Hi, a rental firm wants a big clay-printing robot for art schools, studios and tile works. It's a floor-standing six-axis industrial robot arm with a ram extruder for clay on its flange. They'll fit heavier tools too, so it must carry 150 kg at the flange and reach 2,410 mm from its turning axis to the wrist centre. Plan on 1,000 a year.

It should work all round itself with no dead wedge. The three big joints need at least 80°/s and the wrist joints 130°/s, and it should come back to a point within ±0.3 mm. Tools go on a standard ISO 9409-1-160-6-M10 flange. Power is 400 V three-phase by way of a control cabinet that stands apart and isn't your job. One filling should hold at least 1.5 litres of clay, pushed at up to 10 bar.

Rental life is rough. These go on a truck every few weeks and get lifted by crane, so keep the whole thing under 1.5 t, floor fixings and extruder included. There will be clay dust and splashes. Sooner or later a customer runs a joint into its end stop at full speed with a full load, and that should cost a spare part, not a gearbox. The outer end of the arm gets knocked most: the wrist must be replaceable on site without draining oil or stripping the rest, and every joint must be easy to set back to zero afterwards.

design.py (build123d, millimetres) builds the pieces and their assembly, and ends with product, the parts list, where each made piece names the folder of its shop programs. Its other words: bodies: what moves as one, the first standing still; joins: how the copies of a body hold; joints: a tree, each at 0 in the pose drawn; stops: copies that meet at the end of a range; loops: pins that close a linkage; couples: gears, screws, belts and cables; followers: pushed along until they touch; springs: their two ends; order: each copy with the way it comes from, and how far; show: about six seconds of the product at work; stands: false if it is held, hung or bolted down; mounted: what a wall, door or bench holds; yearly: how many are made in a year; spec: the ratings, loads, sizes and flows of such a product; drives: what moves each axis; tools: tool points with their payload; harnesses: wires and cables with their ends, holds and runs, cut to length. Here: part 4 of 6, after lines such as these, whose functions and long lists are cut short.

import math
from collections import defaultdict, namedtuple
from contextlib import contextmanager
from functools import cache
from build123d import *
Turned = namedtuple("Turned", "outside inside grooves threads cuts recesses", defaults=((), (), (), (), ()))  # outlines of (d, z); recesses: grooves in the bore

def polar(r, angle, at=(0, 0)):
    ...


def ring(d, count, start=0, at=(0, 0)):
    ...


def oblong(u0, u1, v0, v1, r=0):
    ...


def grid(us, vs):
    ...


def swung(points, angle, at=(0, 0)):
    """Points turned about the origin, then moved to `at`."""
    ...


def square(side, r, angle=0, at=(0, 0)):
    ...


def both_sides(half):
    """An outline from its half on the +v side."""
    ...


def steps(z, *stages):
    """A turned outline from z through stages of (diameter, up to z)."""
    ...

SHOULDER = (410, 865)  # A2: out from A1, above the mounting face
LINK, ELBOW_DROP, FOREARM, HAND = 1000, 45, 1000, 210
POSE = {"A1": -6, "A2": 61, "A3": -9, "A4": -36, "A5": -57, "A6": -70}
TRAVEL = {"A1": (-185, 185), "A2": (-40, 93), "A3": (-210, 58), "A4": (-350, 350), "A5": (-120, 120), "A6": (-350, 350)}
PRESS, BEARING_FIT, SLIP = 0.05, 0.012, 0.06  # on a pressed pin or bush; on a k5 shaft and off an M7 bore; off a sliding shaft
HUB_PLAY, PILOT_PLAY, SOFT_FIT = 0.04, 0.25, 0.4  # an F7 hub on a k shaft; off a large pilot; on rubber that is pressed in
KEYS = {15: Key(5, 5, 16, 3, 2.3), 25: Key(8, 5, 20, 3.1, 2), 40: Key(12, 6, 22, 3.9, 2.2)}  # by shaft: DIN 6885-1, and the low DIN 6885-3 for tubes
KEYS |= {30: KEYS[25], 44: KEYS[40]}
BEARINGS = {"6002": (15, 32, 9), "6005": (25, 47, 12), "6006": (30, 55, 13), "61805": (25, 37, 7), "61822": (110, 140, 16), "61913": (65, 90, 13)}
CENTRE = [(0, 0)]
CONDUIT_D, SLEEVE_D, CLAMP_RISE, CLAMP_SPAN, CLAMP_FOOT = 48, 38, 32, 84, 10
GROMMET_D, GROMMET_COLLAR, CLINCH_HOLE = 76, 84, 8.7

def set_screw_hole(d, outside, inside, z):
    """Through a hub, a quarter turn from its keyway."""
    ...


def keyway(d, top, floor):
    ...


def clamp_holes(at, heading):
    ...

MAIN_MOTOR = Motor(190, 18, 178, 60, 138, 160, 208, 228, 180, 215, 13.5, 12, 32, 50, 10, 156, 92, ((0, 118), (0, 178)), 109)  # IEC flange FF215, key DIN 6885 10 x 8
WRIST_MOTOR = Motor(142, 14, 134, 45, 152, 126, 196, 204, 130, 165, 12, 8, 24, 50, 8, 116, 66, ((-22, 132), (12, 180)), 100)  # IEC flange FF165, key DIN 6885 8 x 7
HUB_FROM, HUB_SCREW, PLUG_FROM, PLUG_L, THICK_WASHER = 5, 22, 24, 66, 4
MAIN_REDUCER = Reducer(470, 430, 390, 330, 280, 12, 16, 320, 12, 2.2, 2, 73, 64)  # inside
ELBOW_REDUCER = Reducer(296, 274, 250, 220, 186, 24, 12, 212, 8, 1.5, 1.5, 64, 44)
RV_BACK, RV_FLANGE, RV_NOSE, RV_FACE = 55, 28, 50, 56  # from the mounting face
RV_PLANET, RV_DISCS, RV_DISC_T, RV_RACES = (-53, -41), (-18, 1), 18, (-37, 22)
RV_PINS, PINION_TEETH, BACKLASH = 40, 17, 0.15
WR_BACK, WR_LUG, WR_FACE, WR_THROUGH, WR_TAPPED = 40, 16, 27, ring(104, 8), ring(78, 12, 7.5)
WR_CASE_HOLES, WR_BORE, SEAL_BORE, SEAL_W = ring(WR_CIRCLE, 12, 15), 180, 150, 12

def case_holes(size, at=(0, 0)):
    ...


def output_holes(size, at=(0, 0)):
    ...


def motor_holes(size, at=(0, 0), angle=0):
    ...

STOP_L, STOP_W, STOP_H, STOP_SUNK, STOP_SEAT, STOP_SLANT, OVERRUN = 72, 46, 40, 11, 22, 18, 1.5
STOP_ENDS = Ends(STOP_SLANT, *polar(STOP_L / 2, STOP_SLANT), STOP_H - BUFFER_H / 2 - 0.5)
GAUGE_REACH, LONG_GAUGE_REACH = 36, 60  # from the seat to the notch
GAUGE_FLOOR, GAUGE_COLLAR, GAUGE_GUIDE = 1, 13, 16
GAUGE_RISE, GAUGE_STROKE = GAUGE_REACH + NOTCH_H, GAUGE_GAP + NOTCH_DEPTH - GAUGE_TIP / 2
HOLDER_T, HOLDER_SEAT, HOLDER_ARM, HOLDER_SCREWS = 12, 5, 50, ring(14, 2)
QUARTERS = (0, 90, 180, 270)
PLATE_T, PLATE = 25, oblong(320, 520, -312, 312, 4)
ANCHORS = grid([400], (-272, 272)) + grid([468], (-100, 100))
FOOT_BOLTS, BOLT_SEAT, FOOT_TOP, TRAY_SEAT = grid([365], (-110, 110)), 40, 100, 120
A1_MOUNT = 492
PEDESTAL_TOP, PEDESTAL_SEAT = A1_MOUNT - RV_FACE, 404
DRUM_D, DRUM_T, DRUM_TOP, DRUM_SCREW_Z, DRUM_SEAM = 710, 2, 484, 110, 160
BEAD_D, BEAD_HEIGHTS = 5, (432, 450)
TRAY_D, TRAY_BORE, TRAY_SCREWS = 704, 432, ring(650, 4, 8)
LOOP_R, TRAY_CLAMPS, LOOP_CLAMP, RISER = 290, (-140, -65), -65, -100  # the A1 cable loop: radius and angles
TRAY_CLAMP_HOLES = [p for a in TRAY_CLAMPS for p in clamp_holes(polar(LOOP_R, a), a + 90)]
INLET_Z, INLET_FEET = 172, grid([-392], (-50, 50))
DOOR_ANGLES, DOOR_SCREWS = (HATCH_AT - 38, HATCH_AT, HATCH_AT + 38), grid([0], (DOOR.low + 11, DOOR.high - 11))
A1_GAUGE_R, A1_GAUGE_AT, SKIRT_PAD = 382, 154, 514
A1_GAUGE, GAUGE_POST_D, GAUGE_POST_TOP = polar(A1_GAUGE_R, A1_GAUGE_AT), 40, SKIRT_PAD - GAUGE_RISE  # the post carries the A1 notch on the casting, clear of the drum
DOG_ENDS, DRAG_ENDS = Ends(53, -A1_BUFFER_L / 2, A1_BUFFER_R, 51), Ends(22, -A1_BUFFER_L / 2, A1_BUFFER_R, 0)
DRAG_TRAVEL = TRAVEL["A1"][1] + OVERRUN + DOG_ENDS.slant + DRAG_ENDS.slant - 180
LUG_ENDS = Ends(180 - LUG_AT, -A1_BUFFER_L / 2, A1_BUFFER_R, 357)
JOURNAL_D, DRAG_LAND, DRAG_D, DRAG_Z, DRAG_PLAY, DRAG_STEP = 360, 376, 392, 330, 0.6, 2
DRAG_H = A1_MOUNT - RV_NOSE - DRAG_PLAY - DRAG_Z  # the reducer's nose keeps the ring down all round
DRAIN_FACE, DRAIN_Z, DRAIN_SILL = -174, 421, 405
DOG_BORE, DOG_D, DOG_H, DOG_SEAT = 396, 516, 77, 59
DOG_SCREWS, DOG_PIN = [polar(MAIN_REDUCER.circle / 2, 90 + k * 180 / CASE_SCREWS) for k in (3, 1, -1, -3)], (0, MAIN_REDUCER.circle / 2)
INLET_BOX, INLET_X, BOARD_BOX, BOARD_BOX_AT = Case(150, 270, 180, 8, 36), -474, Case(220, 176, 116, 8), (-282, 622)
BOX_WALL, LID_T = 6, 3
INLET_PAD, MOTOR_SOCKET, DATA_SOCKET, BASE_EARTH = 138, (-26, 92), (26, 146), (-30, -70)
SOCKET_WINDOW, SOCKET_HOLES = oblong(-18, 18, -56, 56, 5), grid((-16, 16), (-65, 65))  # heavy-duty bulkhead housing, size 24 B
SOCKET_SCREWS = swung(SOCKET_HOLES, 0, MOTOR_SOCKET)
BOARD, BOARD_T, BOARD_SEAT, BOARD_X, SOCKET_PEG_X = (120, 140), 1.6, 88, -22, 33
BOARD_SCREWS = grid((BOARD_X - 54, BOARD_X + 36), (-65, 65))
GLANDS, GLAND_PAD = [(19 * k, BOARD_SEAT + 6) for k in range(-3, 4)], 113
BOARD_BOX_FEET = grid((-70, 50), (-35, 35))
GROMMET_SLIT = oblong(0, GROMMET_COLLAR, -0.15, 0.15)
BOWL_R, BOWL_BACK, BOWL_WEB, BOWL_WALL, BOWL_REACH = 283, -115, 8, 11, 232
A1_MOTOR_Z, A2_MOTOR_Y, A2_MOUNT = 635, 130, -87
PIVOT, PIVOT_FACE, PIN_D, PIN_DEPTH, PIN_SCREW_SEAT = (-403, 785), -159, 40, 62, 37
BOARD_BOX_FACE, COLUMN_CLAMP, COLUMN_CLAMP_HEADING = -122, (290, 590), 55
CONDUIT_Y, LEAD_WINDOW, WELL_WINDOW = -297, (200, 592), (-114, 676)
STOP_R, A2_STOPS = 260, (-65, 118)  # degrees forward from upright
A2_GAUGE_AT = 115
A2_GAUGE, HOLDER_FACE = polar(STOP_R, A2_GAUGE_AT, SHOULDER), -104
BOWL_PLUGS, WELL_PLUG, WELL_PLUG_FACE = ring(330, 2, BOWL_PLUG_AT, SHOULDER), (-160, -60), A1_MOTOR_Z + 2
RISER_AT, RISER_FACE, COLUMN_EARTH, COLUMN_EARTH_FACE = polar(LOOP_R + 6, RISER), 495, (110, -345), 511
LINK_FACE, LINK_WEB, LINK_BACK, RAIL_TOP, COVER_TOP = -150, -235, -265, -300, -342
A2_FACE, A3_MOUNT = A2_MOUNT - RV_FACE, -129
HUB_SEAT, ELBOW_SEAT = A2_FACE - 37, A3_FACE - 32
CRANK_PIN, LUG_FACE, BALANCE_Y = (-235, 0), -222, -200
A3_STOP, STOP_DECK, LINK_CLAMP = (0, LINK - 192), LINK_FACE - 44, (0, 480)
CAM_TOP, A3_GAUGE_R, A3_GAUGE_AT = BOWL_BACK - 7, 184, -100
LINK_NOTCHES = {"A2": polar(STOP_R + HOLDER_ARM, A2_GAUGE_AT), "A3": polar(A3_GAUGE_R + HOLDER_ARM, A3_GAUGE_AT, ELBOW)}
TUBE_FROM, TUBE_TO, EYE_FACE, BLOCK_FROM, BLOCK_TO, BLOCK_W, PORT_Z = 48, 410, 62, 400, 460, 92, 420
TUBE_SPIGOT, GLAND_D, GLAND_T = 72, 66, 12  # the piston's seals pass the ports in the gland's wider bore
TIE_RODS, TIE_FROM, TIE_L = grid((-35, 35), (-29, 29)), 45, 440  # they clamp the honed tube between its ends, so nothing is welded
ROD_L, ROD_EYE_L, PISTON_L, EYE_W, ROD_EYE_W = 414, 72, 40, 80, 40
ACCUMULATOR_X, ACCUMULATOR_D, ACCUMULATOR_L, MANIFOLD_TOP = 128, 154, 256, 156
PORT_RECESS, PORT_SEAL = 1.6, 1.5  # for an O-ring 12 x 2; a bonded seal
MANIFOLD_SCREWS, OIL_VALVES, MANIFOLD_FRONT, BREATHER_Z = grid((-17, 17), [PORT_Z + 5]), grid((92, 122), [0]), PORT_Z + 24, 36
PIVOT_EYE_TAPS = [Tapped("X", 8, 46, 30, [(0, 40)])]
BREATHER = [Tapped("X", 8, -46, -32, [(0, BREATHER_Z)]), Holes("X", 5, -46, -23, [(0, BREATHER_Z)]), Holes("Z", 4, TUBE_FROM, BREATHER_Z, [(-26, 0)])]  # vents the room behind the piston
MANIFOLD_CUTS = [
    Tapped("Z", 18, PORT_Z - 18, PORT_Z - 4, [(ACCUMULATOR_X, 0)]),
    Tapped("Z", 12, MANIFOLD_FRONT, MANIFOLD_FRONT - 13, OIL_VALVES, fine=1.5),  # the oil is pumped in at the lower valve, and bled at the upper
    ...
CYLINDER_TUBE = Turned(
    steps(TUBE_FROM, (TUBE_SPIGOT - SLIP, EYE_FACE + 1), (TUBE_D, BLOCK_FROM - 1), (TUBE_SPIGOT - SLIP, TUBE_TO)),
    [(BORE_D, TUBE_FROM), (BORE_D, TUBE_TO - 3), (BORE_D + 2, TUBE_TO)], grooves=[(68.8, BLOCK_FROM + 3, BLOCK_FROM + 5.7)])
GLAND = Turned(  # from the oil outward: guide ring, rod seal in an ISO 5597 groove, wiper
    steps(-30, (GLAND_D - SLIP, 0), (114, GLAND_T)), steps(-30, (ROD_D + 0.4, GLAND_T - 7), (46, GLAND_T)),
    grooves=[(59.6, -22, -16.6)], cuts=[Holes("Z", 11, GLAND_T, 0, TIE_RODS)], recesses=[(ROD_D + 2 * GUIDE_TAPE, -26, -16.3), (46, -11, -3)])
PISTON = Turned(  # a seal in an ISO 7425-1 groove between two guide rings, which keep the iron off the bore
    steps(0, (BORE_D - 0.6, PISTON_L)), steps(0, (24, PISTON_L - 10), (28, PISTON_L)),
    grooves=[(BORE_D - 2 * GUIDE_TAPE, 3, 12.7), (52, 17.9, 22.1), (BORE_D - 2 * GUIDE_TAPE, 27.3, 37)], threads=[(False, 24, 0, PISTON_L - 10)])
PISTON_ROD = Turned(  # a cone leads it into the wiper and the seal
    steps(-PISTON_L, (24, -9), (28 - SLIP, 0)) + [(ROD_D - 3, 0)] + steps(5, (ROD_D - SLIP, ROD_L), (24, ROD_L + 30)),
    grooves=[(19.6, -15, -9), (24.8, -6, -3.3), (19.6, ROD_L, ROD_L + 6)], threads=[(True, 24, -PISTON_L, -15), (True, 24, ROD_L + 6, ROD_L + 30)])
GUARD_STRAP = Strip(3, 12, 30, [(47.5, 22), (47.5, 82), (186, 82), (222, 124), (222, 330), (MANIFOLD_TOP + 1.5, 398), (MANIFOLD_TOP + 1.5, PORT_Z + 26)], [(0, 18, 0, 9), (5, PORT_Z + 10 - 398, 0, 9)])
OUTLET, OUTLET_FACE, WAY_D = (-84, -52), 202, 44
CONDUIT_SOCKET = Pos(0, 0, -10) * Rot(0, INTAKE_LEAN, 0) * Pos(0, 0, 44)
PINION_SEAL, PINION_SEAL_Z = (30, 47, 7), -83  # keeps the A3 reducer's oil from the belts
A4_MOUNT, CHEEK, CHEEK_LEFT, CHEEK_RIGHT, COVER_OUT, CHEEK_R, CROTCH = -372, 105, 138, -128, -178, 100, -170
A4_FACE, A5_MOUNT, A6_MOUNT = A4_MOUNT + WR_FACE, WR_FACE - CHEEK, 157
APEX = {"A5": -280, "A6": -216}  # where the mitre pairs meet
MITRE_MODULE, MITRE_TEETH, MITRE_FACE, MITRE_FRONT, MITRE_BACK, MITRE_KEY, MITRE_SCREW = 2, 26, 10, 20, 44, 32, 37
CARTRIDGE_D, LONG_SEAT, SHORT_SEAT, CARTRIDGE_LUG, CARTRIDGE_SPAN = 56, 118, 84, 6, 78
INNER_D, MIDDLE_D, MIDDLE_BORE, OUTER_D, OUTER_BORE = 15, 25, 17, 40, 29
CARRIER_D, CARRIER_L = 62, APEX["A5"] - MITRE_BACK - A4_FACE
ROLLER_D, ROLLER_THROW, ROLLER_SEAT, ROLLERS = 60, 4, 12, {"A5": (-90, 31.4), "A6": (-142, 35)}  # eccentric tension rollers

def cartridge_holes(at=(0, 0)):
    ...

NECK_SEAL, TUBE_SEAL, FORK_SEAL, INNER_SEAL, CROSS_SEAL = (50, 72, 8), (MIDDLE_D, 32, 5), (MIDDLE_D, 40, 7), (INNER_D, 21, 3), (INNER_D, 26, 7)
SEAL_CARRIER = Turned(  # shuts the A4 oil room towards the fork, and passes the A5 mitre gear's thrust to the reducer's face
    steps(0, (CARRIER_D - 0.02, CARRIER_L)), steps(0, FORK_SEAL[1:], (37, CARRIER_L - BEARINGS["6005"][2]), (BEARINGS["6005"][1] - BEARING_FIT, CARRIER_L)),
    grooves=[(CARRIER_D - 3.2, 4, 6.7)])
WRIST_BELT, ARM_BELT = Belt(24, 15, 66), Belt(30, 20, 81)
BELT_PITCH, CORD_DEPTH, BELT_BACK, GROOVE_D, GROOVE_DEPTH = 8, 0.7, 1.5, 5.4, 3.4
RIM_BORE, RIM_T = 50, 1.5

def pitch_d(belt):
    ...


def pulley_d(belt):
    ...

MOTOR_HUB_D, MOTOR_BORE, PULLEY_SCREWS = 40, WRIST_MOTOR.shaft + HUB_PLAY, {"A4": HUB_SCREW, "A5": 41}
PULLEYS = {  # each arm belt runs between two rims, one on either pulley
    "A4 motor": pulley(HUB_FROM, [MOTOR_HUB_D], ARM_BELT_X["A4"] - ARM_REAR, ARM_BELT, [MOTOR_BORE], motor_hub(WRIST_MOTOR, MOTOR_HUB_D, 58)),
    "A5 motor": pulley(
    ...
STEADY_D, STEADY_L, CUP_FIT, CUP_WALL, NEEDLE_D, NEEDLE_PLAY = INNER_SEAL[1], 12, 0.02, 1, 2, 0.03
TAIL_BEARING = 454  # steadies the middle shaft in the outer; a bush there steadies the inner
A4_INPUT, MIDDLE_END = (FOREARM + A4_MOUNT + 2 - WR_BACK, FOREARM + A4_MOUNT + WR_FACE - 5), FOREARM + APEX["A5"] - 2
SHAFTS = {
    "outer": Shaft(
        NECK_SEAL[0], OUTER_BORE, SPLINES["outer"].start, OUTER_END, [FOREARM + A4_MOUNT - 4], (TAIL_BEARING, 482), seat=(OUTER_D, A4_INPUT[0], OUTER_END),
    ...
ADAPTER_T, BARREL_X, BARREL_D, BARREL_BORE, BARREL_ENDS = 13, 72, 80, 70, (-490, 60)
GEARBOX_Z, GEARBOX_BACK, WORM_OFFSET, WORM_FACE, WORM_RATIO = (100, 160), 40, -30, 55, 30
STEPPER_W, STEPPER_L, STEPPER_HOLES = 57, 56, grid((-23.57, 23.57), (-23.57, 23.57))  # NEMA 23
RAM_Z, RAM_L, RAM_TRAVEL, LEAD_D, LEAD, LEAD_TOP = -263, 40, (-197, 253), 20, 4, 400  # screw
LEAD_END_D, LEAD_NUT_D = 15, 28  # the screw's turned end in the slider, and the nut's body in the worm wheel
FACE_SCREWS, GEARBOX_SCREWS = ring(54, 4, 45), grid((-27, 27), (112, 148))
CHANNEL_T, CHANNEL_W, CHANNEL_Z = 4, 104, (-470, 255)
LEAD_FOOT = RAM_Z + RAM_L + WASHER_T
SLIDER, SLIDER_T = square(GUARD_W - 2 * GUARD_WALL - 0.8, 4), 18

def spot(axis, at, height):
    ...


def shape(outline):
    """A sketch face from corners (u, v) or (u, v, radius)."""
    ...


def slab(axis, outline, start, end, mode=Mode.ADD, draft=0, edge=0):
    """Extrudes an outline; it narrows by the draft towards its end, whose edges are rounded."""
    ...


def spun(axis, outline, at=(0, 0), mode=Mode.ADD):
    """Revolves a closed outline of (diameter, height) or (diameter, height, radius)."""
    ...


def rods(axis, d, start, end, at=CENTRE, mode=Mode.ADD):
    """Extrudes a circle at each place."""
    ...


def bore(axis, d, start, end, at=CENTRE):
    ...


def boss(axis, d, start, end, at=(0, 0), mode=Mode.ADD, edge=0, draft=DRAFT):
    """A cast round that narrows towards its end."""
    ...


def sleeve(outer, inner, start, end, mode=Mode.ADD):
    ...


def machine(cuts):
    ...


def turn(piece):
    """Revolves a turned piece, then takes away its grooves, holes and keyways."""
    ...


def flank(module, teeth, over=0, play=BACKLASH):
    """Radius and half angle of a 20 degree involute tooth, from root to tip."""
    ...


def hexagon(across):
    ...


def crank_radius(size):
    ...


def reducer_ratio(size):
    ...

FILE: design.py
def mitre_gear(hole, hub):
    """A straight bevel gear of 45 degrees; z from its apex."""
    cone = MITRE_MODULE * MITRE_TEETH / math.sqrt(2)
    side, toe = flank(MITRE_MODULE, MITRE_TEETH * math.sqrt(2)), 1 - MITRE_FACE / cone
    side = [(side[0][0] - 0.5, side[0][1]), *side]
    flat = [polar(r, -a) for r, a in side] + [polar(r, a) for r, a in side[::-1]]
    heel = [Vector(u / math.sqrt(2), v, (2 * cone - u) / math.sqrt(2)) for u, v in flat]
    root_d, root_z = side[1][0] * math.sqrt(2), (2 * cone - side[1][0]) / math.sqrt(2)
    with BuildPart() as wheel:
        spun("Z", [
            (hole, MITRE_FRONT), (root_d * MITRE_FRONT / root_z, MITRE_FRONT), (root_d + 1, root_z + 0.6), (root_d - 4, root_z + 3), (hub, root_z + 3),
            (hub, MITRE_BACK - 2), (hole + 6, MITRE_BACK - 2), (hole + 6, MITRE_BACK), (hole, MITRE_BACK)])
        tooth = loft([Face(Wire.make_polygon([p * k for p in heel])) for k in (1, toe)], ruled=True, mode=Mode.PRIVATE)
        with PolarLocations(0, MITRE_TEETH):
            add(tooth)
        machine([keyway(hole, MITRE_FRONT - 3, MITRE_BACK), set_screw_hole(5, hub, hole, MITRE_SCREW)])
    return wheel.part


def belt_line(centres, belt, roller, out=0):
    """What lies within the cords of a belt, and `out` beyond them. The roller's centre is None for a belt that has none."""
    r, wrap, dips, dent = pitch_d(belt) / 2 + out, ROLLER_D / 2 + BELT_BACK - out, (0, 0), []
    if roller:
        dips = [math.asin((r + wrap) / math.hypot(run, roller[1])) - math.atan2(roller[1], run) for run in (roller[0], centres - roller[0])]
        dent = [(*polar(wrap / math.cos(sum(dips) / 2), math.degrees(dips[1] - dips[0]) / 2 - 90, roller), wrap)]
    near, far = (r * math.tan(math.pi / 4 + dip / 2) for dip in dips)
    return shape([(-r, -r, r), (centres + r, -r, r), (centres + r, far, r), *dent, (-r, near, r)])


def timing_belt(centres, belt, roller=None):
    """Round two equal pulleys, at x = 0 and x = centres."""
    cords, land = belt_line(centres, belt, roller).outer_wire(), (pulley_d(belt) - pitch_d(belt)) / 2
    count, first = round(cords.length / BELT_PITCH), cords.param_at_point((BELT_PITCH * (centres // (2 * BELT_PITCH)), -pitch_d(belt) / 2))
    along, sunk = [(first + (k - count // 2) * BELT_PITCH / cords.length) % 1 for k in range(count)], GROOVE_DEPTH - GROOVE_D / 2 - land - 0.2
    with BuildPart() as band:
        with BuildSketch():
            add(belt_line(centres, belt, roller, BELT_BACK))
            add(belt_line(centres, belt, roller, land), mode=Mode.SUBTRACT)
            with Locations([cords @ u + Vector(0, 0, sunk).cross(cords % u) for u in along]):
                Circle(GROOVE_D / 2 - 0.3)
        extrude(amount=belt.width / 2, both=True)
    return band.part


def wrist_belt(axis):
    x, z = ROLLERS[axis]
    return timing_belt(-APEX[axis], WRIST_BELT, (x - APEX[axis], z))


def make_roller_hub():
    with BuildPart() as hub:  # turned about its screw by a pin spanner
        spun("Z", [(0, 0), *steps(0, (26, 4), (40, 17), (26, 19.5)), (0, 19.5)])
        bore("Z", 8.4, 0, ROLLER_SEAT, [(ROLLER_THROW, 0)])
        bore("Z", 14, ROLLER_SEAT, 19.5, [(ROLLER_THROW, 0)])
        bore("Z", 3, 15, 19.5, grid([-7], (-5, 5)))
    return hub.part


def make_roller_ring():
    with BuildPart() as roller:
        spun("Z", [(ROLLER_D, 1.5), *steps(1.5, (28, 3.9), (40.1, 17.1), (28, 19.5)), (ROLLER_D, 19.5)])
    return roller.part


def make_accumulator():
    end = PORT_Z - 52
    with BuildPart() as vessel:
        spun("Z", [(0, end - ACCUMULATOR_L), (ACCUMULATOR_D, end - ACCUMULATOR_L, 62), (ACCUMULATOR_D, end, 62), (26, end), (26, PORT_Z - 18), (18, PORT_Z - 18), (18, PORT_Z - 6), (0, PORT_Z - 6)])
        slab("Z", hexagon(41), end - 1, end + 20)
        rods("Z", 24, end - ACCUMULATOR_L - 18, end - ACCUMULATOR_L + 1)  # gas valve
        spun("Z", [(0, end - ACCUMULATOR_L + 7), (ACCUMULATOR_D - 14, end - ACCUMULATOR_L + 7, 55), (ACCUMULATOR_D - 14, end - 7, 55), (9, end - 7), (9, PORT_Z), (0, PORT_Z)], mode=Mode.SUBTRACT)
    return vessel.part


def make_pressure_gauge():
    with BuildPart() as gauge:
        spun("Z", [(0, -11), *steps(-11, (12, 0), (18, 12), (64, 38)), (58, 38), (58, 36), (0, 36)])
    return gauge.part

# ================================================================ Bought: cable fittings
def make_motor_socket():
    with BuildPart() as socket:  # swivels on the motor; the plug comes on along x
        boss("Z", 27, -14, 14, edge=6, draft=0)
        rods("X", 23, 0, PLUG_FROM + 10)
    return socket.part


def make_motor_plug():
    end = PLUG_FROM + PLUG_L
    with BuildPart() as plug:
        spun("X", [(0, PLUG_FROM + 10), (23, PLUG_FROM + 10), (23, PLUG_FROM), *steps(PLUG_FROM, (28, PLUG_FROM + 20), (25, end - 16), (22, end - 4)), (16, end), (0, end)])
        slab("X", hexagon(24), end - 15, end - 7)
    return plug.part


def saddle_clamp(d):
    with BuildPart() as saddle:
        slab("Z", oblong(-15, 15, -CLAMP_SPAN / 2 - 9, CLAMP_SPAN / 2 + 9, 6), 0, CLAMP_FOOT)
        slab("X", [(-33, 0), (33, 0), (33, CLAMP_RISE + 33, 32), (-33, CLAMP_RISE + 33, 32)], -15, 15)
        rods("X", 7, -10, 10, [(-32, CLAMP_RISE)])  # hinge
        slab("X", oblong(32, 35.5, CLAMP_RISE - 10, CLAMP_RISE + 4, 1), -8, 8)  # catch
        bore("X", d, -15, 15, [(0, CLAMP_RISE)])
        bore("Z", 6.6, 0, CLAMP_FOOT, clamp_holes((0, 0), 0))
    return saddle.part


def make_conduit_flange():
    with BuildPart() as fitting:
        slab("Z", both_sides([(52, 0, 34), (0, 62, 11), (-42, 0, 30)]), 0, CLAMP_FOOT)
        with Locations(CONDUIT_SOCKET):
            Cylinder(30, 80, align=(Align.CENTER, Align.CENTER, Align.MAX))
            Cylinder(CONDUIT_D / 2, 160, mode=Mode.SUBTRACT)
        split(bisect_by=Plane.XY)
        bore("Z", 6.6, 0, CLAMP_FOOT, clamp_holes((0, 0), 0))
    return fitting.part


def make_outlet_grommet():
    with BuildPart() as grommet:
        spun("Z", [(31, -8), (WAY_D + SOFT_FIT, -8), (WAY_D + SOFT_FIT, 0), (56, 0), (54, 10, 4), (31, 12)])
        slab("Z", GROMMET_SLIT, -8, 12, Mode.SUBTRACT)
    return grommet.part


def make_inlet_grommet():
    with BuildPart() as grommet:  # its lip grips the cables
        add(make_grommet())
        sleeve(GROMMET_D - 4, SLEEVE_D, -8, -1)
        slab("Z", GROMMET_SLIT, -24, 3, Mode.SUBTRACT)
    return grommet.part


def make_grommet():
    with BuildPart() as grommet:
        spun("Z", [(GROMMET_D - 6, -24, 2), *steps(-24, (GROMMET_D + SOFT_FIT, 0), (GROMMET_COLLAR, 3)), (GROMMET_D - 6, 3, 2)])
    return grommet.part


def make_edge_trim():
    outer, inner = DRUM_D - SOFT_FIT, DRUM_D - 2 * DRUM_T + SOFT_FIT
    with BuildPart() as trim:
        spun("Z", [(inner, -10), (inner, 0), (outer, 0), (outer, -10), (outer + 5, -10), (outer + 5, 5, 3), (inner - 5, 5, 3), (inner - 5, -10)])
    return trim.part


def make_cable_gland():
    with BuildPart() as gland:
        rods("Z", 12, -8, 0)
        slab("Z", hexagon(15), 0, 5)
        boss("Z", 15, 5, 20, edge=3, draft=0)
        bore("Z", 6.3, -8, 20)
    return gland.part


def make_power_inlet():
    with BuildPart() as inlet:
        slab("Z", oblong(-21.5, 21.5, -70, 70, 4), 0, 5)
        slab("Z", oblong(-21.5, 21.5, -60, 60, 5), 5, 28)
        slab("Z", oblong(-17, 17, -55, 55, 5), -22, 0)
        for k in range(len(POSE)):  # one module for each motor
            slab("Z", oblong(-16, 16, 15 * k - 44, 15 * k - 31, 1), 16, 28, Mode.SUBTRACT)
        rods("X", 7, -27, 27, grid((-36, 36), [17]))  # pins of the locking levers
        bore("Z", 4.5, 0, 5, SOCKET_HOLES)
    return inlet.part


def make_data_inlet():
    with BuildPart() as inlet:
        slab("Z", hexagon(26), 0, 5)
        spun("Z", [(0, -20), *steps(-20, (20, 0), (23, 28)), (18, 28), (18, 14), (0, 14)])
    return inlet.part


# ================================================================ Bought: extruder
def make_worm_gearbox():
    low, high = GEARBOX_Z
    worm = [(WORM_OFFSET, (low + high) / 2)]
    with BuildPart() as case:  # about the barrel's axis
        slab("Z", oblong(-GEARBOX_BACK, 34, -47, 36, 8), low, high)
        for z in range(low + 4, high - 4, 10):  # cooling fins
            slab("Z", oblong(-20, 42, 2, 43, 14), z, z + 3)
        rods("X", 44, 30, WORM_FACE, worm)
        slab("X", square(STEPPER_W + 1, 5, 0, worm[0]), WORM_FACE - 9, WORM_FACE)
        bore("Z", 35.2, low, high)
        bore("Z", 49, low + 19.9, high - 19.9)
        bore("X", 12.2, -25, WORM_FACE - 4.9, worm)
        bore("X", 9, 0, WORM_FACE, worm)
        bore("X", 38.1, WORM_FACE - 2, WORM_FACE, worm)
        for start, end in ((low, low + 12), (high, high - 12)):
            bore("Z", 6, start, end, FACE_SCREWS)
        bore("X", 6, -GEARBOX_BACK, 13 - GEARBOX_BACK, GEARBOX_SCREWS)
        bore("X", 4, WORM_FACE, WORM_FACE - 9, swung(STEPPER_HOLES, 0, worm[0]))
    return case.part


def make_worm_wheel():
    low, high = GEARBOX_Z
    with BuildPart() as wheel:
        spun("Z", [(LEAD_NUT_D, low + 1), *steps(low + 1, (35, low + 20), (47.8, high - 20), (35, high - 1)), (LEAD_NUT_D, high - 1)])
    return wheel.part


def make_worm():
    with BuildPart() as worm:  # z from the stepper's face
        rods("Z", 12, -WORM_FACE - 24.9, -5)
        bore("Z", 8, -22, -5)
        slab("Z", oblong(3.5, 4.5, -2.5, 2.5), -22, -6)  # meets the flat of the stepper's shaft
    return worm.part


def make_stepper():
    half = STEPPER_W / 2
    with BuildPart() as case:
        slab("Z", square(STEPPER_W, 4), 0, 5)
        slab("Z", [p for a in QUARTERS for p in swung([(half, 18, 2), (19, 19, 4), (18, half, 2)], a)], 5, STEPPER_L, edge=1)
        rods("Z", 38.1, -1.6, 0)
        slab("Y", oblong(-16, 16, 10, 44, 2), half, half + 3)
        slab("Y", oblong(-12, 12, 12, 24, 1), half, half + 14)  # terminal block
        spun("Z", [(0, -2), *steps(-2, (8.1, 9.9), (32.4, 46.1)), (0, 46.1)], mode=Mode.SUBTRACT)
        bore("Z", 4.5, 0, 5, STEPPER_HOLES)
    return case.part


def make_stepper_rotor():
    with BuildPart() as rotor:
        spun("Z", [(0, -21), *steps(-21, (8, 10), (32, 46)), (0, 46)])
        slab("Z", oblong(3.5, 4.5, -2.5, 2.5), -21, -5, Mode.SUBTRACT)
    return rotor.part


def make_lead_screw():
    with BuildPart() as screw:
        turn(Turned(steps(LEAD_FOOT, (LEAD_D, LEAD_TOP - SLIDER_T), (LEAD_END_D - SLIP, LEAD_TOP))))
        bore("Z", 8, LEAD_FOOT, LEAD_FOOT + 18)
        bore("X", 5 - BEARING_FIT, -LEAD_D, LEAD_D, [(0, LEAD_TOP - SLIDER_T / 2)])
    return screw.part


def make_lead_nut():
    with BuildPart() as nut:  # its flange passes the ram's thrust to the worm wheel
        spun("Z", [(LEAD_D + 0.1, -6), *steps(-6, (34, 0), (LEAD_NUT_D + PRESS, 42)), (LEAD_D + 0.1, 42)])
    return nut.part


def make_band_clamp():
    back = ADAPTER_T + CHANNEL_T - BARREL_X
    with BuildPart() as band:
        rods("X", 13, back, 1 - BARREL_D / 2)
        rods("Z", BARREL_D + 3, -7.5, 7.5)
        rods("Y", 11, -16, 12, [(BARREL_D / 2 + 6, 0)])  # the worm screw's housing
        slab("Y", swung(hexagon(8), 0, (BARREL_D / 2 + 6, 0)), 12, 19)
        bore("Z", BARREL_D, -8, 8)
        bore("X", 8, back, back + 12)
    return band.part


BASE = Pos(0, 0, PLATE_T) * Rot(0, 0, -90)
COLUMN = BASE * Rot(0, 0, POSE["A1"])
LINK_ARM = COLUMN * Pos(SHOULDER[0], 0, SHOULDER[1]) * Rot(0, POSE["A2"], 0)
ELBOW_AXIS = LINK_ARM * Pos(0, 0, LINK) * Rot(0, POSE["A3"], 0)
ARM = ELBOW_AXIS * Pos(0, 0, ELBOW_DROP)
NECK = ARM * Pos(FOREARM, 0, 0)
FORK = NECK * Rot(POSE["A4"], 0, 0)
HEAD = FORK * Rot(0, POSE["A5"], 0)
FLANGE = HEAD * Rot(POSE["A6"], 0, 0)
TOOL = FLANGE * Pos(HAND, 0, 0) * Rot(90, 0, 0)
BARREL = TOOL * Pos(BARREL_X, 0, 0)


def on(frame, way, height=0, at=(0, 0), spin=0):
    """A place in a frame whose z points the given way; its x is the frame's x, or y along X."""
    axis = way[1]
    plane = Plane(spot(axis, at, height), x_dir=spot(axis, (1, 0), 0), z_dir=spot(axis, (0, 0), int(way[0] + "1")))
    return frame * plane.location * Rot(0, 0, spin)


def point(frame, *p):
    return [round(v, 4) for v in (frame * Pos(*p)).position]


def heading(frame, *d):
    return [round(v, 7) for v in ((frame * Pos(*d)).position - frame.position).normalized()]


PIN_AT = swung([CRANK_PIN], -POSE["A2"], SHOULDER)[0]
BALANCE_L = math.dist(PIVOT, PIN_AT)
BALANCE_AIM = Vector(PIN_AT[0] - PIVOT[0], 0, PIN_AT[1] - PIVOT[1])
CYLINDER = COLUMN * Plane(spot("Y", PIVOT, BALANCE_Y), x_dir=BALANCE_AIM.cross(Vector(0, 1, 0)), z_dir=BALANCE_AIM).location
ROD = CYLINDER * Pos(0, 0, BALANCE_L - ROD_EYE_L - ROD_L)
INLET = BASE * Pos(INLET_X, 0, FOOT_TOP)
BOX = on(COLUMN, "-Y", BOARD_BOX_FACE, BOARD_BOX_AT)

# ================================================================ Fitting: each copy's place, body and step in the order
# Screws, set screws and the rod's threads go in with thread locker. The reducers of A1 to A4 run in oil, and the mitre gears in grease;
# those of A5 and A6 come sealed and greased. The flanges of the gear rooms, and the lids, get liquid gasket.
PLACES, BODIES, JOINS, JOINTS, COUPLES = defaultdict(list), defaultdict(list, base=[]), [], [], []
BENCHES, MOTORS, PLUGS, HOLDS, EARTHS = [[]], {}, {}, {}, {}
SPRINGS, FOLLOWERS = [], []


def copy(piece, body, place):
    PLACES[piece].append(place)
    BODIES[body].append(f"{piece}-{len(PLACES[piece])}")
    return BODIES[body][-1]


def bring(names, place, travel):
    """A step that brings copies in along the z of a place; from below if the travel is negative."""
    BENCHES[-1].append({"put": names, "from": heading(place, 0, 0, travel), "travel": abs(travel)} if travel else {"put": names})


def fit(piece, body, place, travel=0, way=None, **joins):
    """One copy, its step, and what it is joined to: fit(..., press=other)."""
    name = copy(piece, body, place)
    bring([name], way or place, travel)
    JOINS.extend([name, other, kind] for kind, other in joins.items())
    return name


@contextmanager
def aside(group, place=None, travel=0):
    """Builds a group on a bench of its own, then brings it in."""
    BENCHES.append([])
    yield
    done = BENCHES.pop()
    BENCHES[-1].append({"group": group, "steps": done})
    bring(["@" + group], place, travel)


def screws(d, length, body, frame, way, seat, holes, kind="Screw"):
    names = [copy(f"{kind} M{d}x{length}", body, on(frame, way, seat, at)) for at in holes]
    bring(names, on(frame, way), length + 5)
    return names


def washered(d, length, body, frame, way, seat, holes):
    """Screws on thick hardened washers."""
    bring([copy(f"Washer M{d}", body, on(frame, way, seat, at)) for at in holes], on(frame, way), length + 5)
    screws(d, length, body, frame, way, seat + int(way[0] + "1") * THICK_WASHER, holes)


def secure(d, length, body, frame, shaft_d, z):
    """A set screw that bears on a shaft."""
    fit(f"Set screw M{d}x{length}", body, on(frame, "-Y", -(shaft_d + BEARING_FIT) / 2 - length, (0, z)), 22)


def end_screw(body, place):
    """A screw whose large washer holds a bearing's ring."""
    fit("End washer", body, place, 20)
    screws(6, 12, body, place, "+Z", 1.6, CENTRE)


def earth_stud(body, frame, face, at, out):
    screw = fit("Screw M6x12", body, on(frame, "+Z", face + 1, at), 110)
    EARTHS[f"{body} earth"] = {"on": screw, "by": "ring M6", "at": point(frame, *at, face), "out": heading(frame, *out, 0.2), "row": heading(frame, 0, 0, 1)}


def under_the_skirt(piece, frame, seat, holes, drop):
    """Fasteners of the base that come in from the side, then down."""
    names = [copy(piece, "base", on(frame, "+Z", seat, at)) for at in holes]
    BENCHES[-1].append({"put": names, "path": [[0, 0, drop], [500 * v for v in heading(frame, holes[0][0], 0, 0)]]})


def hinge(name, carrier, place, body=None, **more):
    JOINTS.append({"name": name, "type": "hinge", "on": carrier, "moves": body or name, "at": point(place, 0, 0, 0), "axis": heading(place, 0, 0, 1), **more})


def couple(follows, drive, between, **how):
    COUPLES.append({"follows": follows, "drive": drive, "between": between, **how})


def bearing(name, fixed, turning, place, travel, housing=None):
    """Pressed into its housing, if one is given. Gives the inner ring."""
    rings = [copy(f"Bearing {name} outer ring", fixed, place), copy(f"Bearing {name} inner ring", turning, place)]
    bring(rings, place, travel)
    if housing:
        JOINS.append([rings[0], housing, "press"])
    return rings[1]


def key(body, frame, d, z, shaft, back=0):
    """A key dropped into its seat, after coming `back` along the shaft."""
    name = copy(f"Key {KEYS[d].w}", body, frame * Pos(d / 2, 0, z))
    moves = [[8 * v for v in heading(frame, 1, 0, 0)]] + [[back * v for v in heading(frame, 0, 0, -1)]] * bool(back)
    BENCHES[-1].append({"put": [name], "path": moves})
    JOINS.append([name, shaft, "press"])


def rim(name, body, place, wheel):
    fit("Pulley rim", body, place * Pos(0, 0, PULLEYS[name].outside[-1][1] - RIM_T), 60, press=wheel)  # the step is then rolled over it


def lay(piece, body, place):
    name = copy(piece, body, place)
    BENCHES[-1].append({"put": [name], "in_place": "threaded"})  # an endless belt, a seal or a split guide ring, bent or stretched into place by hand
    return name


def in_groove(frame, groove):
    return frame * Pos(0, 0, sum(groove[1:]) / 2)


def motor(axis, body, rotor_body, place, shaft, driven, swivels):
    """A motor, with the piece that it drives keyed on; `shaft` is that piece's place, looking away from the motor."""
    kind, size = ("Main", MAIN_MOTOR) if axis < "A4" else ("Wrist", WRIST_MOTOR)
    sockets = [on(place, "+Y", size.socket_y, at, swivel) for at, swivel in zip(size.sockets, swivels)]
    with aside(f"{axis} motor", place, 300):
        parts = [copy(f"{kind} motor {part}", body, place) for part in ("case", "stator", "brake", "resolver")]
        parts += [copy(f"{kind} motor bearing", body, place * Pos(0, 0, z)) for z in (4, size.body_end - 18)]
        parts += [copy(f"{kind} motor socket", body, socket) for socket in sockets]
        rotor = copy(f"{kind} motor rotor", rotor_body, shaft * Rot(180, 0, 0))
        bring(parts + [rotor], place, 0)
        name = fit(driven, rotor_body, shaft, 70)
        secure(6, 8, rotor_body, shaft, size.shaft, PULLEY_SCREWS.get(axis, HUB_SCREW))
    fasten, length = (screws, 40) if kind == "Main" else (washered, 35)
    fasten(size.screw, length, body, place, "+Z", size.lug, motor_holes(size))
    MOTORS[axis] = [parts[0], rotor]
    for use, socket, mate in zip(("power", "resolver"), sockets, parts[-2:]):
        PLUGS[f"{axis} {use}"] = body, socket, mate
    return name


def reducer(axis, case_body, carrier_body, place, turned_by, sense):
    """A two-stage cycloidal reducer whose carrier stands at an angle to its case. Gives the angle of its input and its first crank."""
    kind, size = ("Elbow reducer", ELBOW_REDUCER) if axis == "A3" else ("Main reducer", MAIN_REDUCER)
    output, swing = place * Rot(0, 0, turned_by), -RV_PINS * turned_by
    case = copy(f"{kind} case", case_body, place)
    parts = [case, copy(f"{kind} carrier", carrier_body, output), copy(f"{kind} seal", case_body, place * Pos(0, 0, RV_NOSE - 9))]
    parts += [copy(f"{kind} bearing", case_body, place * Pos(0, 0, z)) for z in RV_RACES]
    cranks = []
    for k, at in enumerate(ring(2 * crank_radius(size), 3), 1):
        name = f"{axis} crank {k}"
        cranks.append(copy(f"{kind} crank", name, output * Pos(*at) * Rot(0, 0, swing)))
        hinge(name, carrier_body, output * Pos(*at))
    for k, z in enumerate(RV_DISCS):
        name, shifted = f"{axis} disc {k + 1}", output * Pos(*polar(size.throw, swing + 180 * k), z)
        parts.append(copy(f"{kind} disc", name, shifted * Rot(0, 0, 180 * k)))
        hinge(name, f"{axis} crank 1", shifted * Pos(crank_radius(size), 0, RV_DISC_T / 2))
    for k, disc in enumerate(parts[-2:], 1):
        couple(f"{axis} disc {k}", axis, [disc, parts[1] if axis == "A2" else case], ratio=RV_PINS * sense, unit=True)
    for k, crank in enumerate(cranks, 1):
        couple(f"{axis} crank {k}", f"{axis} disc 1", [crank, parts[-2]], ratio=-1, unit=True)
    covers = [copy(f"{kind} cover", case_body, place)] if axis == "A3" else []
    bring(parts + cranks + covers, place, 150)
    under_dog = swung(DOG_SCREWS, 90) if axis == "A1" else []
    screws(size.screw, 50, case_body, place, "+Z", RV_FLANGE, [p for p in case_holes(size) if all(math.dist(p, q) > 1 for q in under_dog)])
    for cover in covers:
        fit("Pinion seal", case_body, place * Pos(0, 0, PINION_SEAL_Z + PINION_SEAL[2]) * Rot(180, 0, 0), 20, press=cover)
    return turned_by * reducer_ratio(size), cranks[0]


def main_drive(axis, body, place, reducer_place, size, geared, swivels):
    """The motor and pinion of a main axis, with the pinion's teeth in mesh."""
    angle, crank = geared
    shaft = reducer_place * Pos(0, 0, -(reducer_place.position - place.position).length) * Rot(0, 0, angle)
    driver = motor(axis, body, f"{axis} rotor", place, shaft, f"{axis} pinion", swivels)
    hinge(f"{axis} rotor", body, shaft)
    couple(f"{axis} rotor", f"{axis} crank 1", [driver, crank], ratio=-reducer_ratio(size) / RV_PINS)


def wrist_reducer(bodies, place, output, shaft, covered=True):
    parts = [copy(f"Wrist reducer {part}", *where) for part, *where in zip(("case", "output", "input"), bodies, (place, output, shaft))]
    if covered:
        parts.append(copy("Wrist reducer cover", bodies[0], place))
    bring(parts, place, 120)
    screws(8, 30, bodies[0], place, "+Z", WR_LUG, WR_CASE_HOLES)
    return parts


def cross_shaft(piece, body, carrier, place, seat, spin=0, travel=150):
    """A shaft with its mitre gear in a bearing cartridge. Gives the shaft and the gear."""
    turning, end = place * Rot(0, 0, spin), seat + CARTRIDGE_LUG
    with aside(f"{body} cartridge", place, travel):
        housing = fit("Long cartridge" if seat == LONG_SEAT else "Short cartridge", carrier, place)
        if seat == LONG_SEAT:  # keeps the grease from the belts
            fit("Cross shaft seal", carrier, place * Pos(0, 0, end - 10 - CROSS_SEAL[2]), 30, press=housing)
        rings, outboard = [bearing("6002", carrier, body, place * Pos(0, 0, MITRE_BACK), -30, housing)], place * Pos(0, 0, end - 9)
        if seat == LONG_SEAT:  # the seal leaves no way for an anvil: this bearing is pressed on the shaft first, and goes home under a sleeve that bears on both its rings
            with aside(f"{body} with bearing", place, 300):
                shaft = fit(piece, body, turning)
                rings.append(bearing("6002", carrier, body, outboard, 70, housing))
        else:
            rings.append(bearing("6002", carrier, body, outboard, 30, housing))
            shaft = fit(piece, body, turning, -80 if piece == "Head shaft" else 300)  # its shorter end goes first
        JOINS.extend([shaft, inner, "press"] for inner in rings)
        key(body, turning, INNER_D, MITRE_KEY, shaft)
        wheel = fit("Mitre gear", body, turning, -240)
        secure(5, 6, body, turning, INNER_D, MITRE_SCREW)
    screws(6, 16, carrier, place, "+Z", end, cartridge_holes())
    return shaft, wheel


def hold(frame, at, along, **by):
    return {"at": point(frame, *at), "along": heading(frame, *along), **by}


def clamp(piece, name, body, place):
    HOLDS[name] = hold(place, (0, 0, CLAMP_RISE), (1, 0, 0), by=fit(piece, body, place, 30))
    screws(6, 20, body, place, "+Z", CLAMP_FOOT, clamp_holes((0, 0), 0))


def buffers(pieces, body, place, ends, ways=(1, -1)):
    """A buffer at each of the given ends. Gives the part of each that is struck."""
    struck = []
    for way in ways:
        seat = on(place * Rot(0, 0, -way * ends.slant), "+X" if way > 0 else "-X", way * ends.reach, (ends.offset, ends.z))
        parts = [copy(piece, body, seat) for piece in pieces]
        bring(parts, seat, 20)
        JOINS.extend([pad, parts[0], "glue"] for pad in parts[1:])  # a pad comes bonded in its cup
        struck.append(parts[-1])
    return struck


def stop_block(body, place, ways):
    """A block with a buffer at each of the given ends, and its screw."""
    with aside(f"stop block {len(PLACES['Stop block']) + 1}", place, 60):
        fit("Stop block", body, place)
        buffers(["Buffer"], body, place, STOP_ENDS, ways)
    screws(16, 50, body, place, "+Z", STOP_SEAT, CENTRE)


def gauge(axis, body, place, piece="Gauge pin"):
    """A cartridge with its sprung pin."""
    name = f"{axis} gauge pin"
    with aside(f"{axis} gauge", place, LONG_GAUGE_REACH):
        cartridge = fit("Gauge cartridge", body, place)
        spring = fit("Gauge spring", body, place * Pos(0, 0, GAUGE_FLOOR), 30)
        with aside(name, place, 90):
            pin = fit(piece, name, place)
            fit("Gauge collar", name, place * Pos(0, 0, GAUGE_COLLAR), 20, glue=pin)
        fit("Gauge bush", body, place * Pos(0, 0, GAUGE_GUIDE), 20, press=cartridge)
    JOINTS.append({
        "name": name, "type": "slide", "on": body, "moves": name, "at": point(place, 0, 0, 0), "axis": heading(place, 0, 0, -1),
        "range": [0, GAUGE_STROKE], "after": {axis: -POSE[axis]}})
    SPRINGS.append({"copy": spring, "from": [body, point(place, 0, 0, GAUGE_FLOOR)], "to": [name, point(place, 0, 0, GAUGE_COLLAR)]})


def held_gauge(axis, body, place):
    fit("Gauge holder", body, place, 30)
    screws(6, 16, body, place, "+Z", HOLDER_SEAT, HOLDER_SCREWS)
    gauge(axis, body, on(place, "-Z", 0, (HOLDER_ARM, 0)))


AXES = {
    "A1": ("base", "column", on(COLUMN, "+Z", A1_MOUNT)),
    "A2": ("column", "link arm", on(LINK_ARM, "+Y", A2_MOUNT)),
    "A3": ("link arm", "arm", on(ELBOW_AXIS, "+Y", A3_MOUNT)),
    "A4": ("arm", "fork", on(FORK, "+X", A4_MOUNT)),
    "A5": ("fork", "head", on(HEAD, "+Y")),
    "A6": ("head", "flange", on(FLANGE, "+X", A6_MOUNT)),
}
for axis, (carrier, moved, place) in AXES.items():  # the controller's ranges; beyond them A1, A2, A3 and A5 meet their buffers
    hinge(axis, carrier, place, moved, range=[end - POSE[axis] for end in TRAVEL[axis]])


def inside_drum(d):
    """How far from the axis a flat round face rests on the drum's inside."""
    return math.sqrt((DRUM_D / 2 - DRUM_T) ** 2 - (d / 2) ** 2)

def fit_base_and_column():
    plates = [copy("Floor plate", "base", BASE * Rot(0, 0, a)) for a in QUARTERS]
    bring(plates, BASE, 0)
    anchors = [copy("Floor anchor", "base", BASE * Pos(*at)) for a in QUARTERS for at in swung(ANCHORS, a)]
    bring(anchors, BASE, 60)
    first, second = on(COLUMN, "-Z", A1_MOUNT), on(COLUMN, "-Y", A2_MOUNT, SHOULDER)
    with aside("base and column", BASE, 100):
        column = fit("Column", "column", COLUMN)
        geared = reducer("A1", "column", "base", first, POSE["A1"], 1)
        under = first * Pos(0, 0, RV_FLANGE) * Rot(0, 0, 90)
        fit("Dog dowel", "column", under * Pos(*DOG_PIN, -RV_FLANGE), 40, press="Main reducer case-1")
        with aside("stop dog", under, 60):
            fit("Stop dog", "column", under)
            pads = buffers(["A1 buffer", "A1 buffer pad"], "column", under, DOG_ENDS)
        screws(16, 110, "column", under, "+Z", DOG_SEAT, DOG_SCREWS)
        clamp("Cable clamp", "loop top", "column", on(COLUMN, "-Z", A1_MOUNT, polar(LOOP_R, LOOP_CLAMP), 90 - LOOP_CLAMP))
        fit("Grommet", "column", on(COLUMN, "-Z", RISER_FACE, RISER_AT), 40, press=column)
        with aside("base", BASE, -200):
            base = fit("Base", "base", BASE)
            post = fit("Gauge post", "base", BASE * Pos(*A1_GAUGE), 60, press=base)
            fit("Gauge notch", "base", on(BASE, "+Z", GAUGE_POST_TOP, A1_GAUGE, A1_GAUGE_AT), 30, press=post)
            fit("Oil plug", "base", on(BASE, "-X", DRAIN_FACE, (0, DRAIN_Z)), 30)
            with aside("tray", BASE, 400):
                tray = fit("Cable tray", "base", BASE * Pos(0, 0, TRAY_SEAT))
                for at in TRAY_CLAMP_HOLES:
                    fit("Clinch nut", "base", on(BASE, "-Z", TRAY_SEAT, at), 10, press=tray)
            screws(6, 12, "base", BASE, "+Z", TRAY_SEAT + LID_T, TRAY_SCREWS)
            for k, angle in enumerate(TRAY_CLAMPS, 1):
                clamp("Cable clamp", f"tray {k}", "base", on(BASE, "+Z", TRAY_SEAT + LID_T, polar(LOOP_R, angle), angle + 90))
            buffers(["A1 buffer", "A1 buffer pad"], "base", BASE * Rot(0, 0, 90), LUG_ENDS)
            drag = fit("Drag ring", "drag ring", BASE * Pos(0, 0, DRAG_Z), 130)  # greased
            hinge("drag ring", "base", BASE * Pos(0, 0, DRAG_Z + DRAG_H / 2), range=[-DRAG_TRAVEL, DRAG_TRAVEL])
            FOLLOWERS.append({"joint": "drag ring", "between": [drag, *pads], "pushed": True})
            with aside("drum", BASE, 400):
                drum = fit("Drum", "base", BASE)
                for z in BEAD_HEIGHTS:
                    fit("Drum bead", "base", BASE * Pos(0, 0, z), 80, weld=drum)
                for angle, at in grid(DOOR_ANGLES, DOOR_SCREWS):
                    fit("Clinch nut", "base", on(BASE * Rot(0, 0, angle), "-X", inside_drum(11), at), 10, press=drum)
                fit("Wear strip", "base", BASE, 400, glue=drum)
                fit("Edge trim", "base", BASE * Pos(0, 0, DRUM_TOP), 20, clamp=drum)
            for angle in QUARTERS:
                screws(6, 12, "base", BASE * Rot(0, 0, angle), "+X", DRUM_D / 2, [(0, DRUM_SCREW_Z)])
        screws(16, 55, "base", BASE, "-Z", PEDESTAL_SEAT, output_holes(MAIN_REDUCER))
    fit("Inlet box", "base", INLET, 100, on(INLET, "-X"))
    under_the_skirt("Screw M8x20", BASE, FOOT_TOP + INLET_BOX.floor, INLET_FEET, 260)
    fit("Power inlet", "base", on(INLET, "+Y", INLET_PAD, MOTOR_SOCKET), 40)
    screws(4, 16, "base", INLET, "+Y", INLET_PAD + 5, SOCKET_SCREWS)
    fit("Data inlet", "base", on(INLET, "+Y", INLET_PAD, DATA_SOCKET), 40)
    earth_stud("base", INLET, BOARD_SEAT, BASE_EARTH, (0, 1))
    for angle in QUARTERS:
        for piece, seat in (("Foot washer", BOLT_SEAT), ("Foot bolt", BOLT_SEAT + 3)):
            under_the_skirt(piece, BASE * Rot(0, 0, angle), seat, FOOT_BOLTS, 320)
    earth_stud("column", COLUMN, COLUMN_EARTH_FACE, COLUMN_EARTH, (-1, 0))
    fit("Oil plug", "column", on(COLUMN, "+Z", WELL_PLUG_FACE, WELL_PLUG), 240)
    main_drive("A1", "column", on(COLUMN, "+Z", A1_MOTOR_Z), first, MAIN_REDUCER, geared, (180, 180))
    geared = reducer("A2", "column", "link arm", second, -POSE["A2"], -1)
    for at in BOWL_PLUGS:
        fit("Oil plug", "column", on(COLUMN, "+Y", BOWL_WEB + 12, at), 220)
    main_drive("A2", "column", on(COLUMN, "+Y", A2_MOTOR_Y, SHOULDER, 90), second, MAIN_REDUCER, geared, (0, 0))
    for angle, way in zip(A2_STOPS, (1, -1)):
        stop_block("column", on(COLUMN, "-Y", BOWL_BACK + STOP_SUNK, polar(STOP_R, 90 - angle, SHOULDER), -angle), [way])
    gauge("A1", "column", on(COLUMN, "+Z", SKIRT_PAD, A1_GAUGE))
    held_gauge("A2", "column", on(COLUMN, "-Y", HOLDER_FACE, A2_GAUGE, A2_GAUGE_AT))
    clamp("Conduit clamp", "column", "column", on(COLUMN, "-Y", CONDUIT_Y + CLAMP_RISE, COLUMN_CLAMP, COLUMN_CLAMP_HEADING))
    fit("Board box", "column", BOX, 400)
    screws(8, 20, "column", BOX, "+Z", BOARD_BOX.floor, BOARD_BOX_FEET)
    fit("Resolver board", "column", BOX * Pos(0, 0, BOARD_SEAT), 60)
    screws(3, 8, "column", BOX, "+Z", BOARD_SEAT + BOARD_T, BOARD_SCREWS)
    bring([copy("Cable gland", "column", on(BOX, "+X", GLAND_PAD, at, 30)) for at in GLANDS], on(BOX, "+X"), 20)
    return plates + anchors


def fit_link_arm():
    outward = on(LINK_ARM, "-Y")
    with aside("link arm", outward, 150):
        link = fit("Link arm", "link arm", LINK_ARM)
        stop_block("link arm", on(LINK_ARM, "+Y", LINK_FACE - STOP_SUNK, A3_STOP), (1, -1))
        for at, spin in zip(LINK_NOTCHES.values(), (-A2_GAUGE_AT, -A3_GAUGE_AT)):
            fit("Gauge notch", "link arm", on(LINK_ARM, "+Y", LINK_FACE, at, spin), 20, press=link)
    washered(16, 65, "link arm", LINK_ARM, "-Y", HUB_SEAT, output_holes(MAIN_REDUCER))
    clamp("Conduit clamp", "link", "link arm", on(LINK_ARM, "-Y", LINK_BACK, LINK_CLAMP, 90))
    up, eye = on(CYLINDER, "+X"), CYLINDER * Pos(0, 0, BALANCE_L) * Rot(180, 0, 0)
    with aside("counterbalance", up, 300):
        rear = fit("Pivot eye", "cylinder", CYLINDER)
        for way in ("+Y", "-Y"):
            fit("Bush", "cylinder", on(CYLINDER, way), 50, press=rear)
        fit("Breather", "cylinder", on(CYLINDER, "-X", BREATHER[0].top, (0, BREATHER_Z)), 20)
        with aside("tube", CYLINDER, 30):
            fit("Cylinder tube", "cylinder", CYLINDER)
            lay("O-ring 68", "cylinder", in_groove(CYLINDER, CYLINDER_TUBE.grooves[0]))
        fit("Port block", "cylinder", CYLINDER, 30)
        front, piston = CYLINDER * Pos(0, 0, BLOCK_TO), ROD * Pos(0, 0, -PISTON_L)
        with aside("piston", CYLINDER, 450):
            gland = fit("Gland", "cylinder", front)
            lay("Rod guide ring", "cylinder", in_groove(front, GLAND.recesses[0]))
            JOINS.append([lay("Rod seal", "cylinder", front * Pos(0, 0, GLAND.recesses[1][2] - 7)), gland, "press"])
            fit("Rod wiper", "cylinder", on(front, "-Z", GLAND_T), -20, press=gland)
            fit("Piston rod", "rod", ROD, 500)
            lay("O-ring 24", "rod", in_groove(ROD, PISTON_ROD.grooves[1]))
            fit("Piston", "rod", piston, -50)
            lay("O-ring 59", "cylinder", in_groove(front, GLAND.grooves[0]))
            for piece, groove in zip(("Piston guide ring", "Piston seal", "Piston guide ring"), PISTON.grooves):
                lay(piece, "rod", in_groove(piston, groove))
        for piece, z, travel in (("Tie rod", TIE_FROM, TIE_L), ("Tie rod nut", BLOCK_TO + GLAND_T, 20)):
            bring([copy(piece, "cylinder", on(CYLINDER, "+Z", z, at)) for at in TIE_RODS], CYLINDER, travel)
        head = fit("Rod eye", "rod", eye, -50)
        fit("Bush", "rod", on(eye, "+Y", -ROD_EYE_W / 2), 50, press=head)
        fit("O-ring 12", "cylinder", on(CYLINDER, "+X", (BLOCK_W + PORT_RECESS) / 2, (0, PORT_Z)), 20)
        fit("Manifold", "cylinder", CYLINDER, 30, up)
        screws(6, 50, "cylinder", CYLINDER, "+X", BLOCK_W / 2 + 42, MANIFOLD_SCREWS)
        for at in OIL_VALVES:
            fit("Oil valve", "cylinder", on(CYLINDER, "+Z", MANIFOLD_FRONT, at), 20)
        fit("Bonded seal M18", "cylinder", on(CYLINDER, "-Z", PORT_Z - 18, (ACCUMULATOR_X, 0)), 10)
        fit("Accumulator", "cylinder", CYLINDER * Pos(ACCUMULATOR_X, 0, -PORT_SEAL), -30)
        fit("Bonded seal M12", "cylinder", on(CYLINDER, "+Y", BLOCK_W / 2, (0, PORT_Z)), 10)
        fit("Pressure gauge", "cylinder", on(CYLINDER, "+Y", BLOCK_W / 2 + PORT_SEAL, (0, PORT_Z)), 30)
        fit("Guard strap", "cylinder", on(CYLINDER, "-Y"), 200, up)
        screws(8, 16, "cylinder", CYLINDER, "+X", BLOCK_W / 2 + GUARD_STRAP.t, PIVOT_EYE_TAPS[0].at)
        screws(8, 16, "cylinder", CYLINDER, "+X", MANIFOLD_TOP + GUARD_STRAP.t, MANIFOLD_CUTS[-1].at)
    fit("Pivot pin", "column", on(COLUMN, "-Y", PIVOT_FACE, PIVOT), 170)
    screws(16, 160, "column", COLUMN, "+Y", PIN_SCREW_SEAT, [PIVOT])
    pin = on(LINK_ARM, "-Y", LINK_BACK - 2, CRANK_PIN)
    fit("Link pin", "link arm", pin, 110, press=link)
    fit("Circlip", "link arm", pin * Pos(0, 0, -89.9), 60, on(pin, "-X"))
    hinge("balance pivot", "column", on(CYLINDER, "+Y"), "cylinder")
    stroke = BALANCE_L - ROD_EYE_L - ROD_L
    JOINTS.append({
        "name": "balance stroke", "type": "slide", "on": "cylinder", "moves": "rod", "at": point(ROD, 0, 0, 0), "axis": heading(ROD, 0, 0, 1),
        "range": [TUBE_FROM + PISTON_L - stroke, BLOCK_TO - 30 - stroke]})


def fit_seal_carrier():
    """Slid over the middle shaft. Gives its bearing's inner ring."""
    place = on(FORK, "+X", A4_FACE)
    with aside("seal carrier", place, -280):
        carrier = fit("Seal carrier", "fork", place)
        fit("Fork seal", "fork", place, -20, press=carrier)
        inner = bearing("6005", "fork", "middle shaft", place * Pos(0, 0, CARRIER_L - BEARINGS["6005"][2]), 30, carrier)
        lay("O-ring 58", "fork", in_groove(place, SEAL_CARRIER.grooves[0]))
    return inner


def fit_fork(fork):
    """The two shafts that end in the fork, and their cross shafts. Gives both kinds."""
    along, shafts, stubs = on(FORK, "+X", -FOREARM), {}, {}
    front = bearing("6002", "fork", "inner shaft", on(FORK, "+X", CROTCH - 15), 20, fork)
    for axis, name in (("A6", "inner"), ("A5", "middle")):
        body, side, apex, cross = f"{name} shaft", f"{axis} cross shaft", on(FORK, "-X", APEX[axis]), on(FORK, "-Y", 0, (APEX[axis], 0))
        stubs[axis], driven = cross_shaft(side, side, "fork", cross, LONG_SEAT, 90)
        with aside(body, along, -480):
            shafts[name] = fit(body.capitalize(), body, along)
            if axis == "A5":
                fit("Mid bush", body, along * Pos(0, 0, TAIL_BEARING), -70, glue=shafts[name])  # set on a mandrel, with retaining compound
                fit("Inner shaft seal", body, on(along, "-Z", MIDDLE_END - STEADY_L - 1), -30, press=shafts[name])
                fit("Steady bush", body, along * Pos(0, 0, MIDDLE_END - STEADY_L), 30, press=shafts[name])
                front = fit_seal_carrier()
            key(body, along, SHAFTS[name].d, SHAFTS[name].keys[0], shafts[name])
            driver = fit("Mitre gear" if axis == "A6" else "Hollow mitre gear", body, apex, -120)
            secure(5, 6, body, apex, SHAFTS[name].d, MITRE_SCREW)
        JOINS.append([shafts[name], front, "press"])
        hinge(side, "fork", cross * Pos(0, 0, LONG_SEAT))
        hinge(body, "fork", apex * Pos(0, 0, MITRE_BACK))
        couple(body, side, [driver, driven], ratio=-1)
    end_screw("inner shaft", along * Pos(0, 0, SHAFTS["inner"].end))
    fit("Small cap", "fork", on(FORK, "+X", CROTCH - 1), 20, press=fork)
    return shafts, stubs
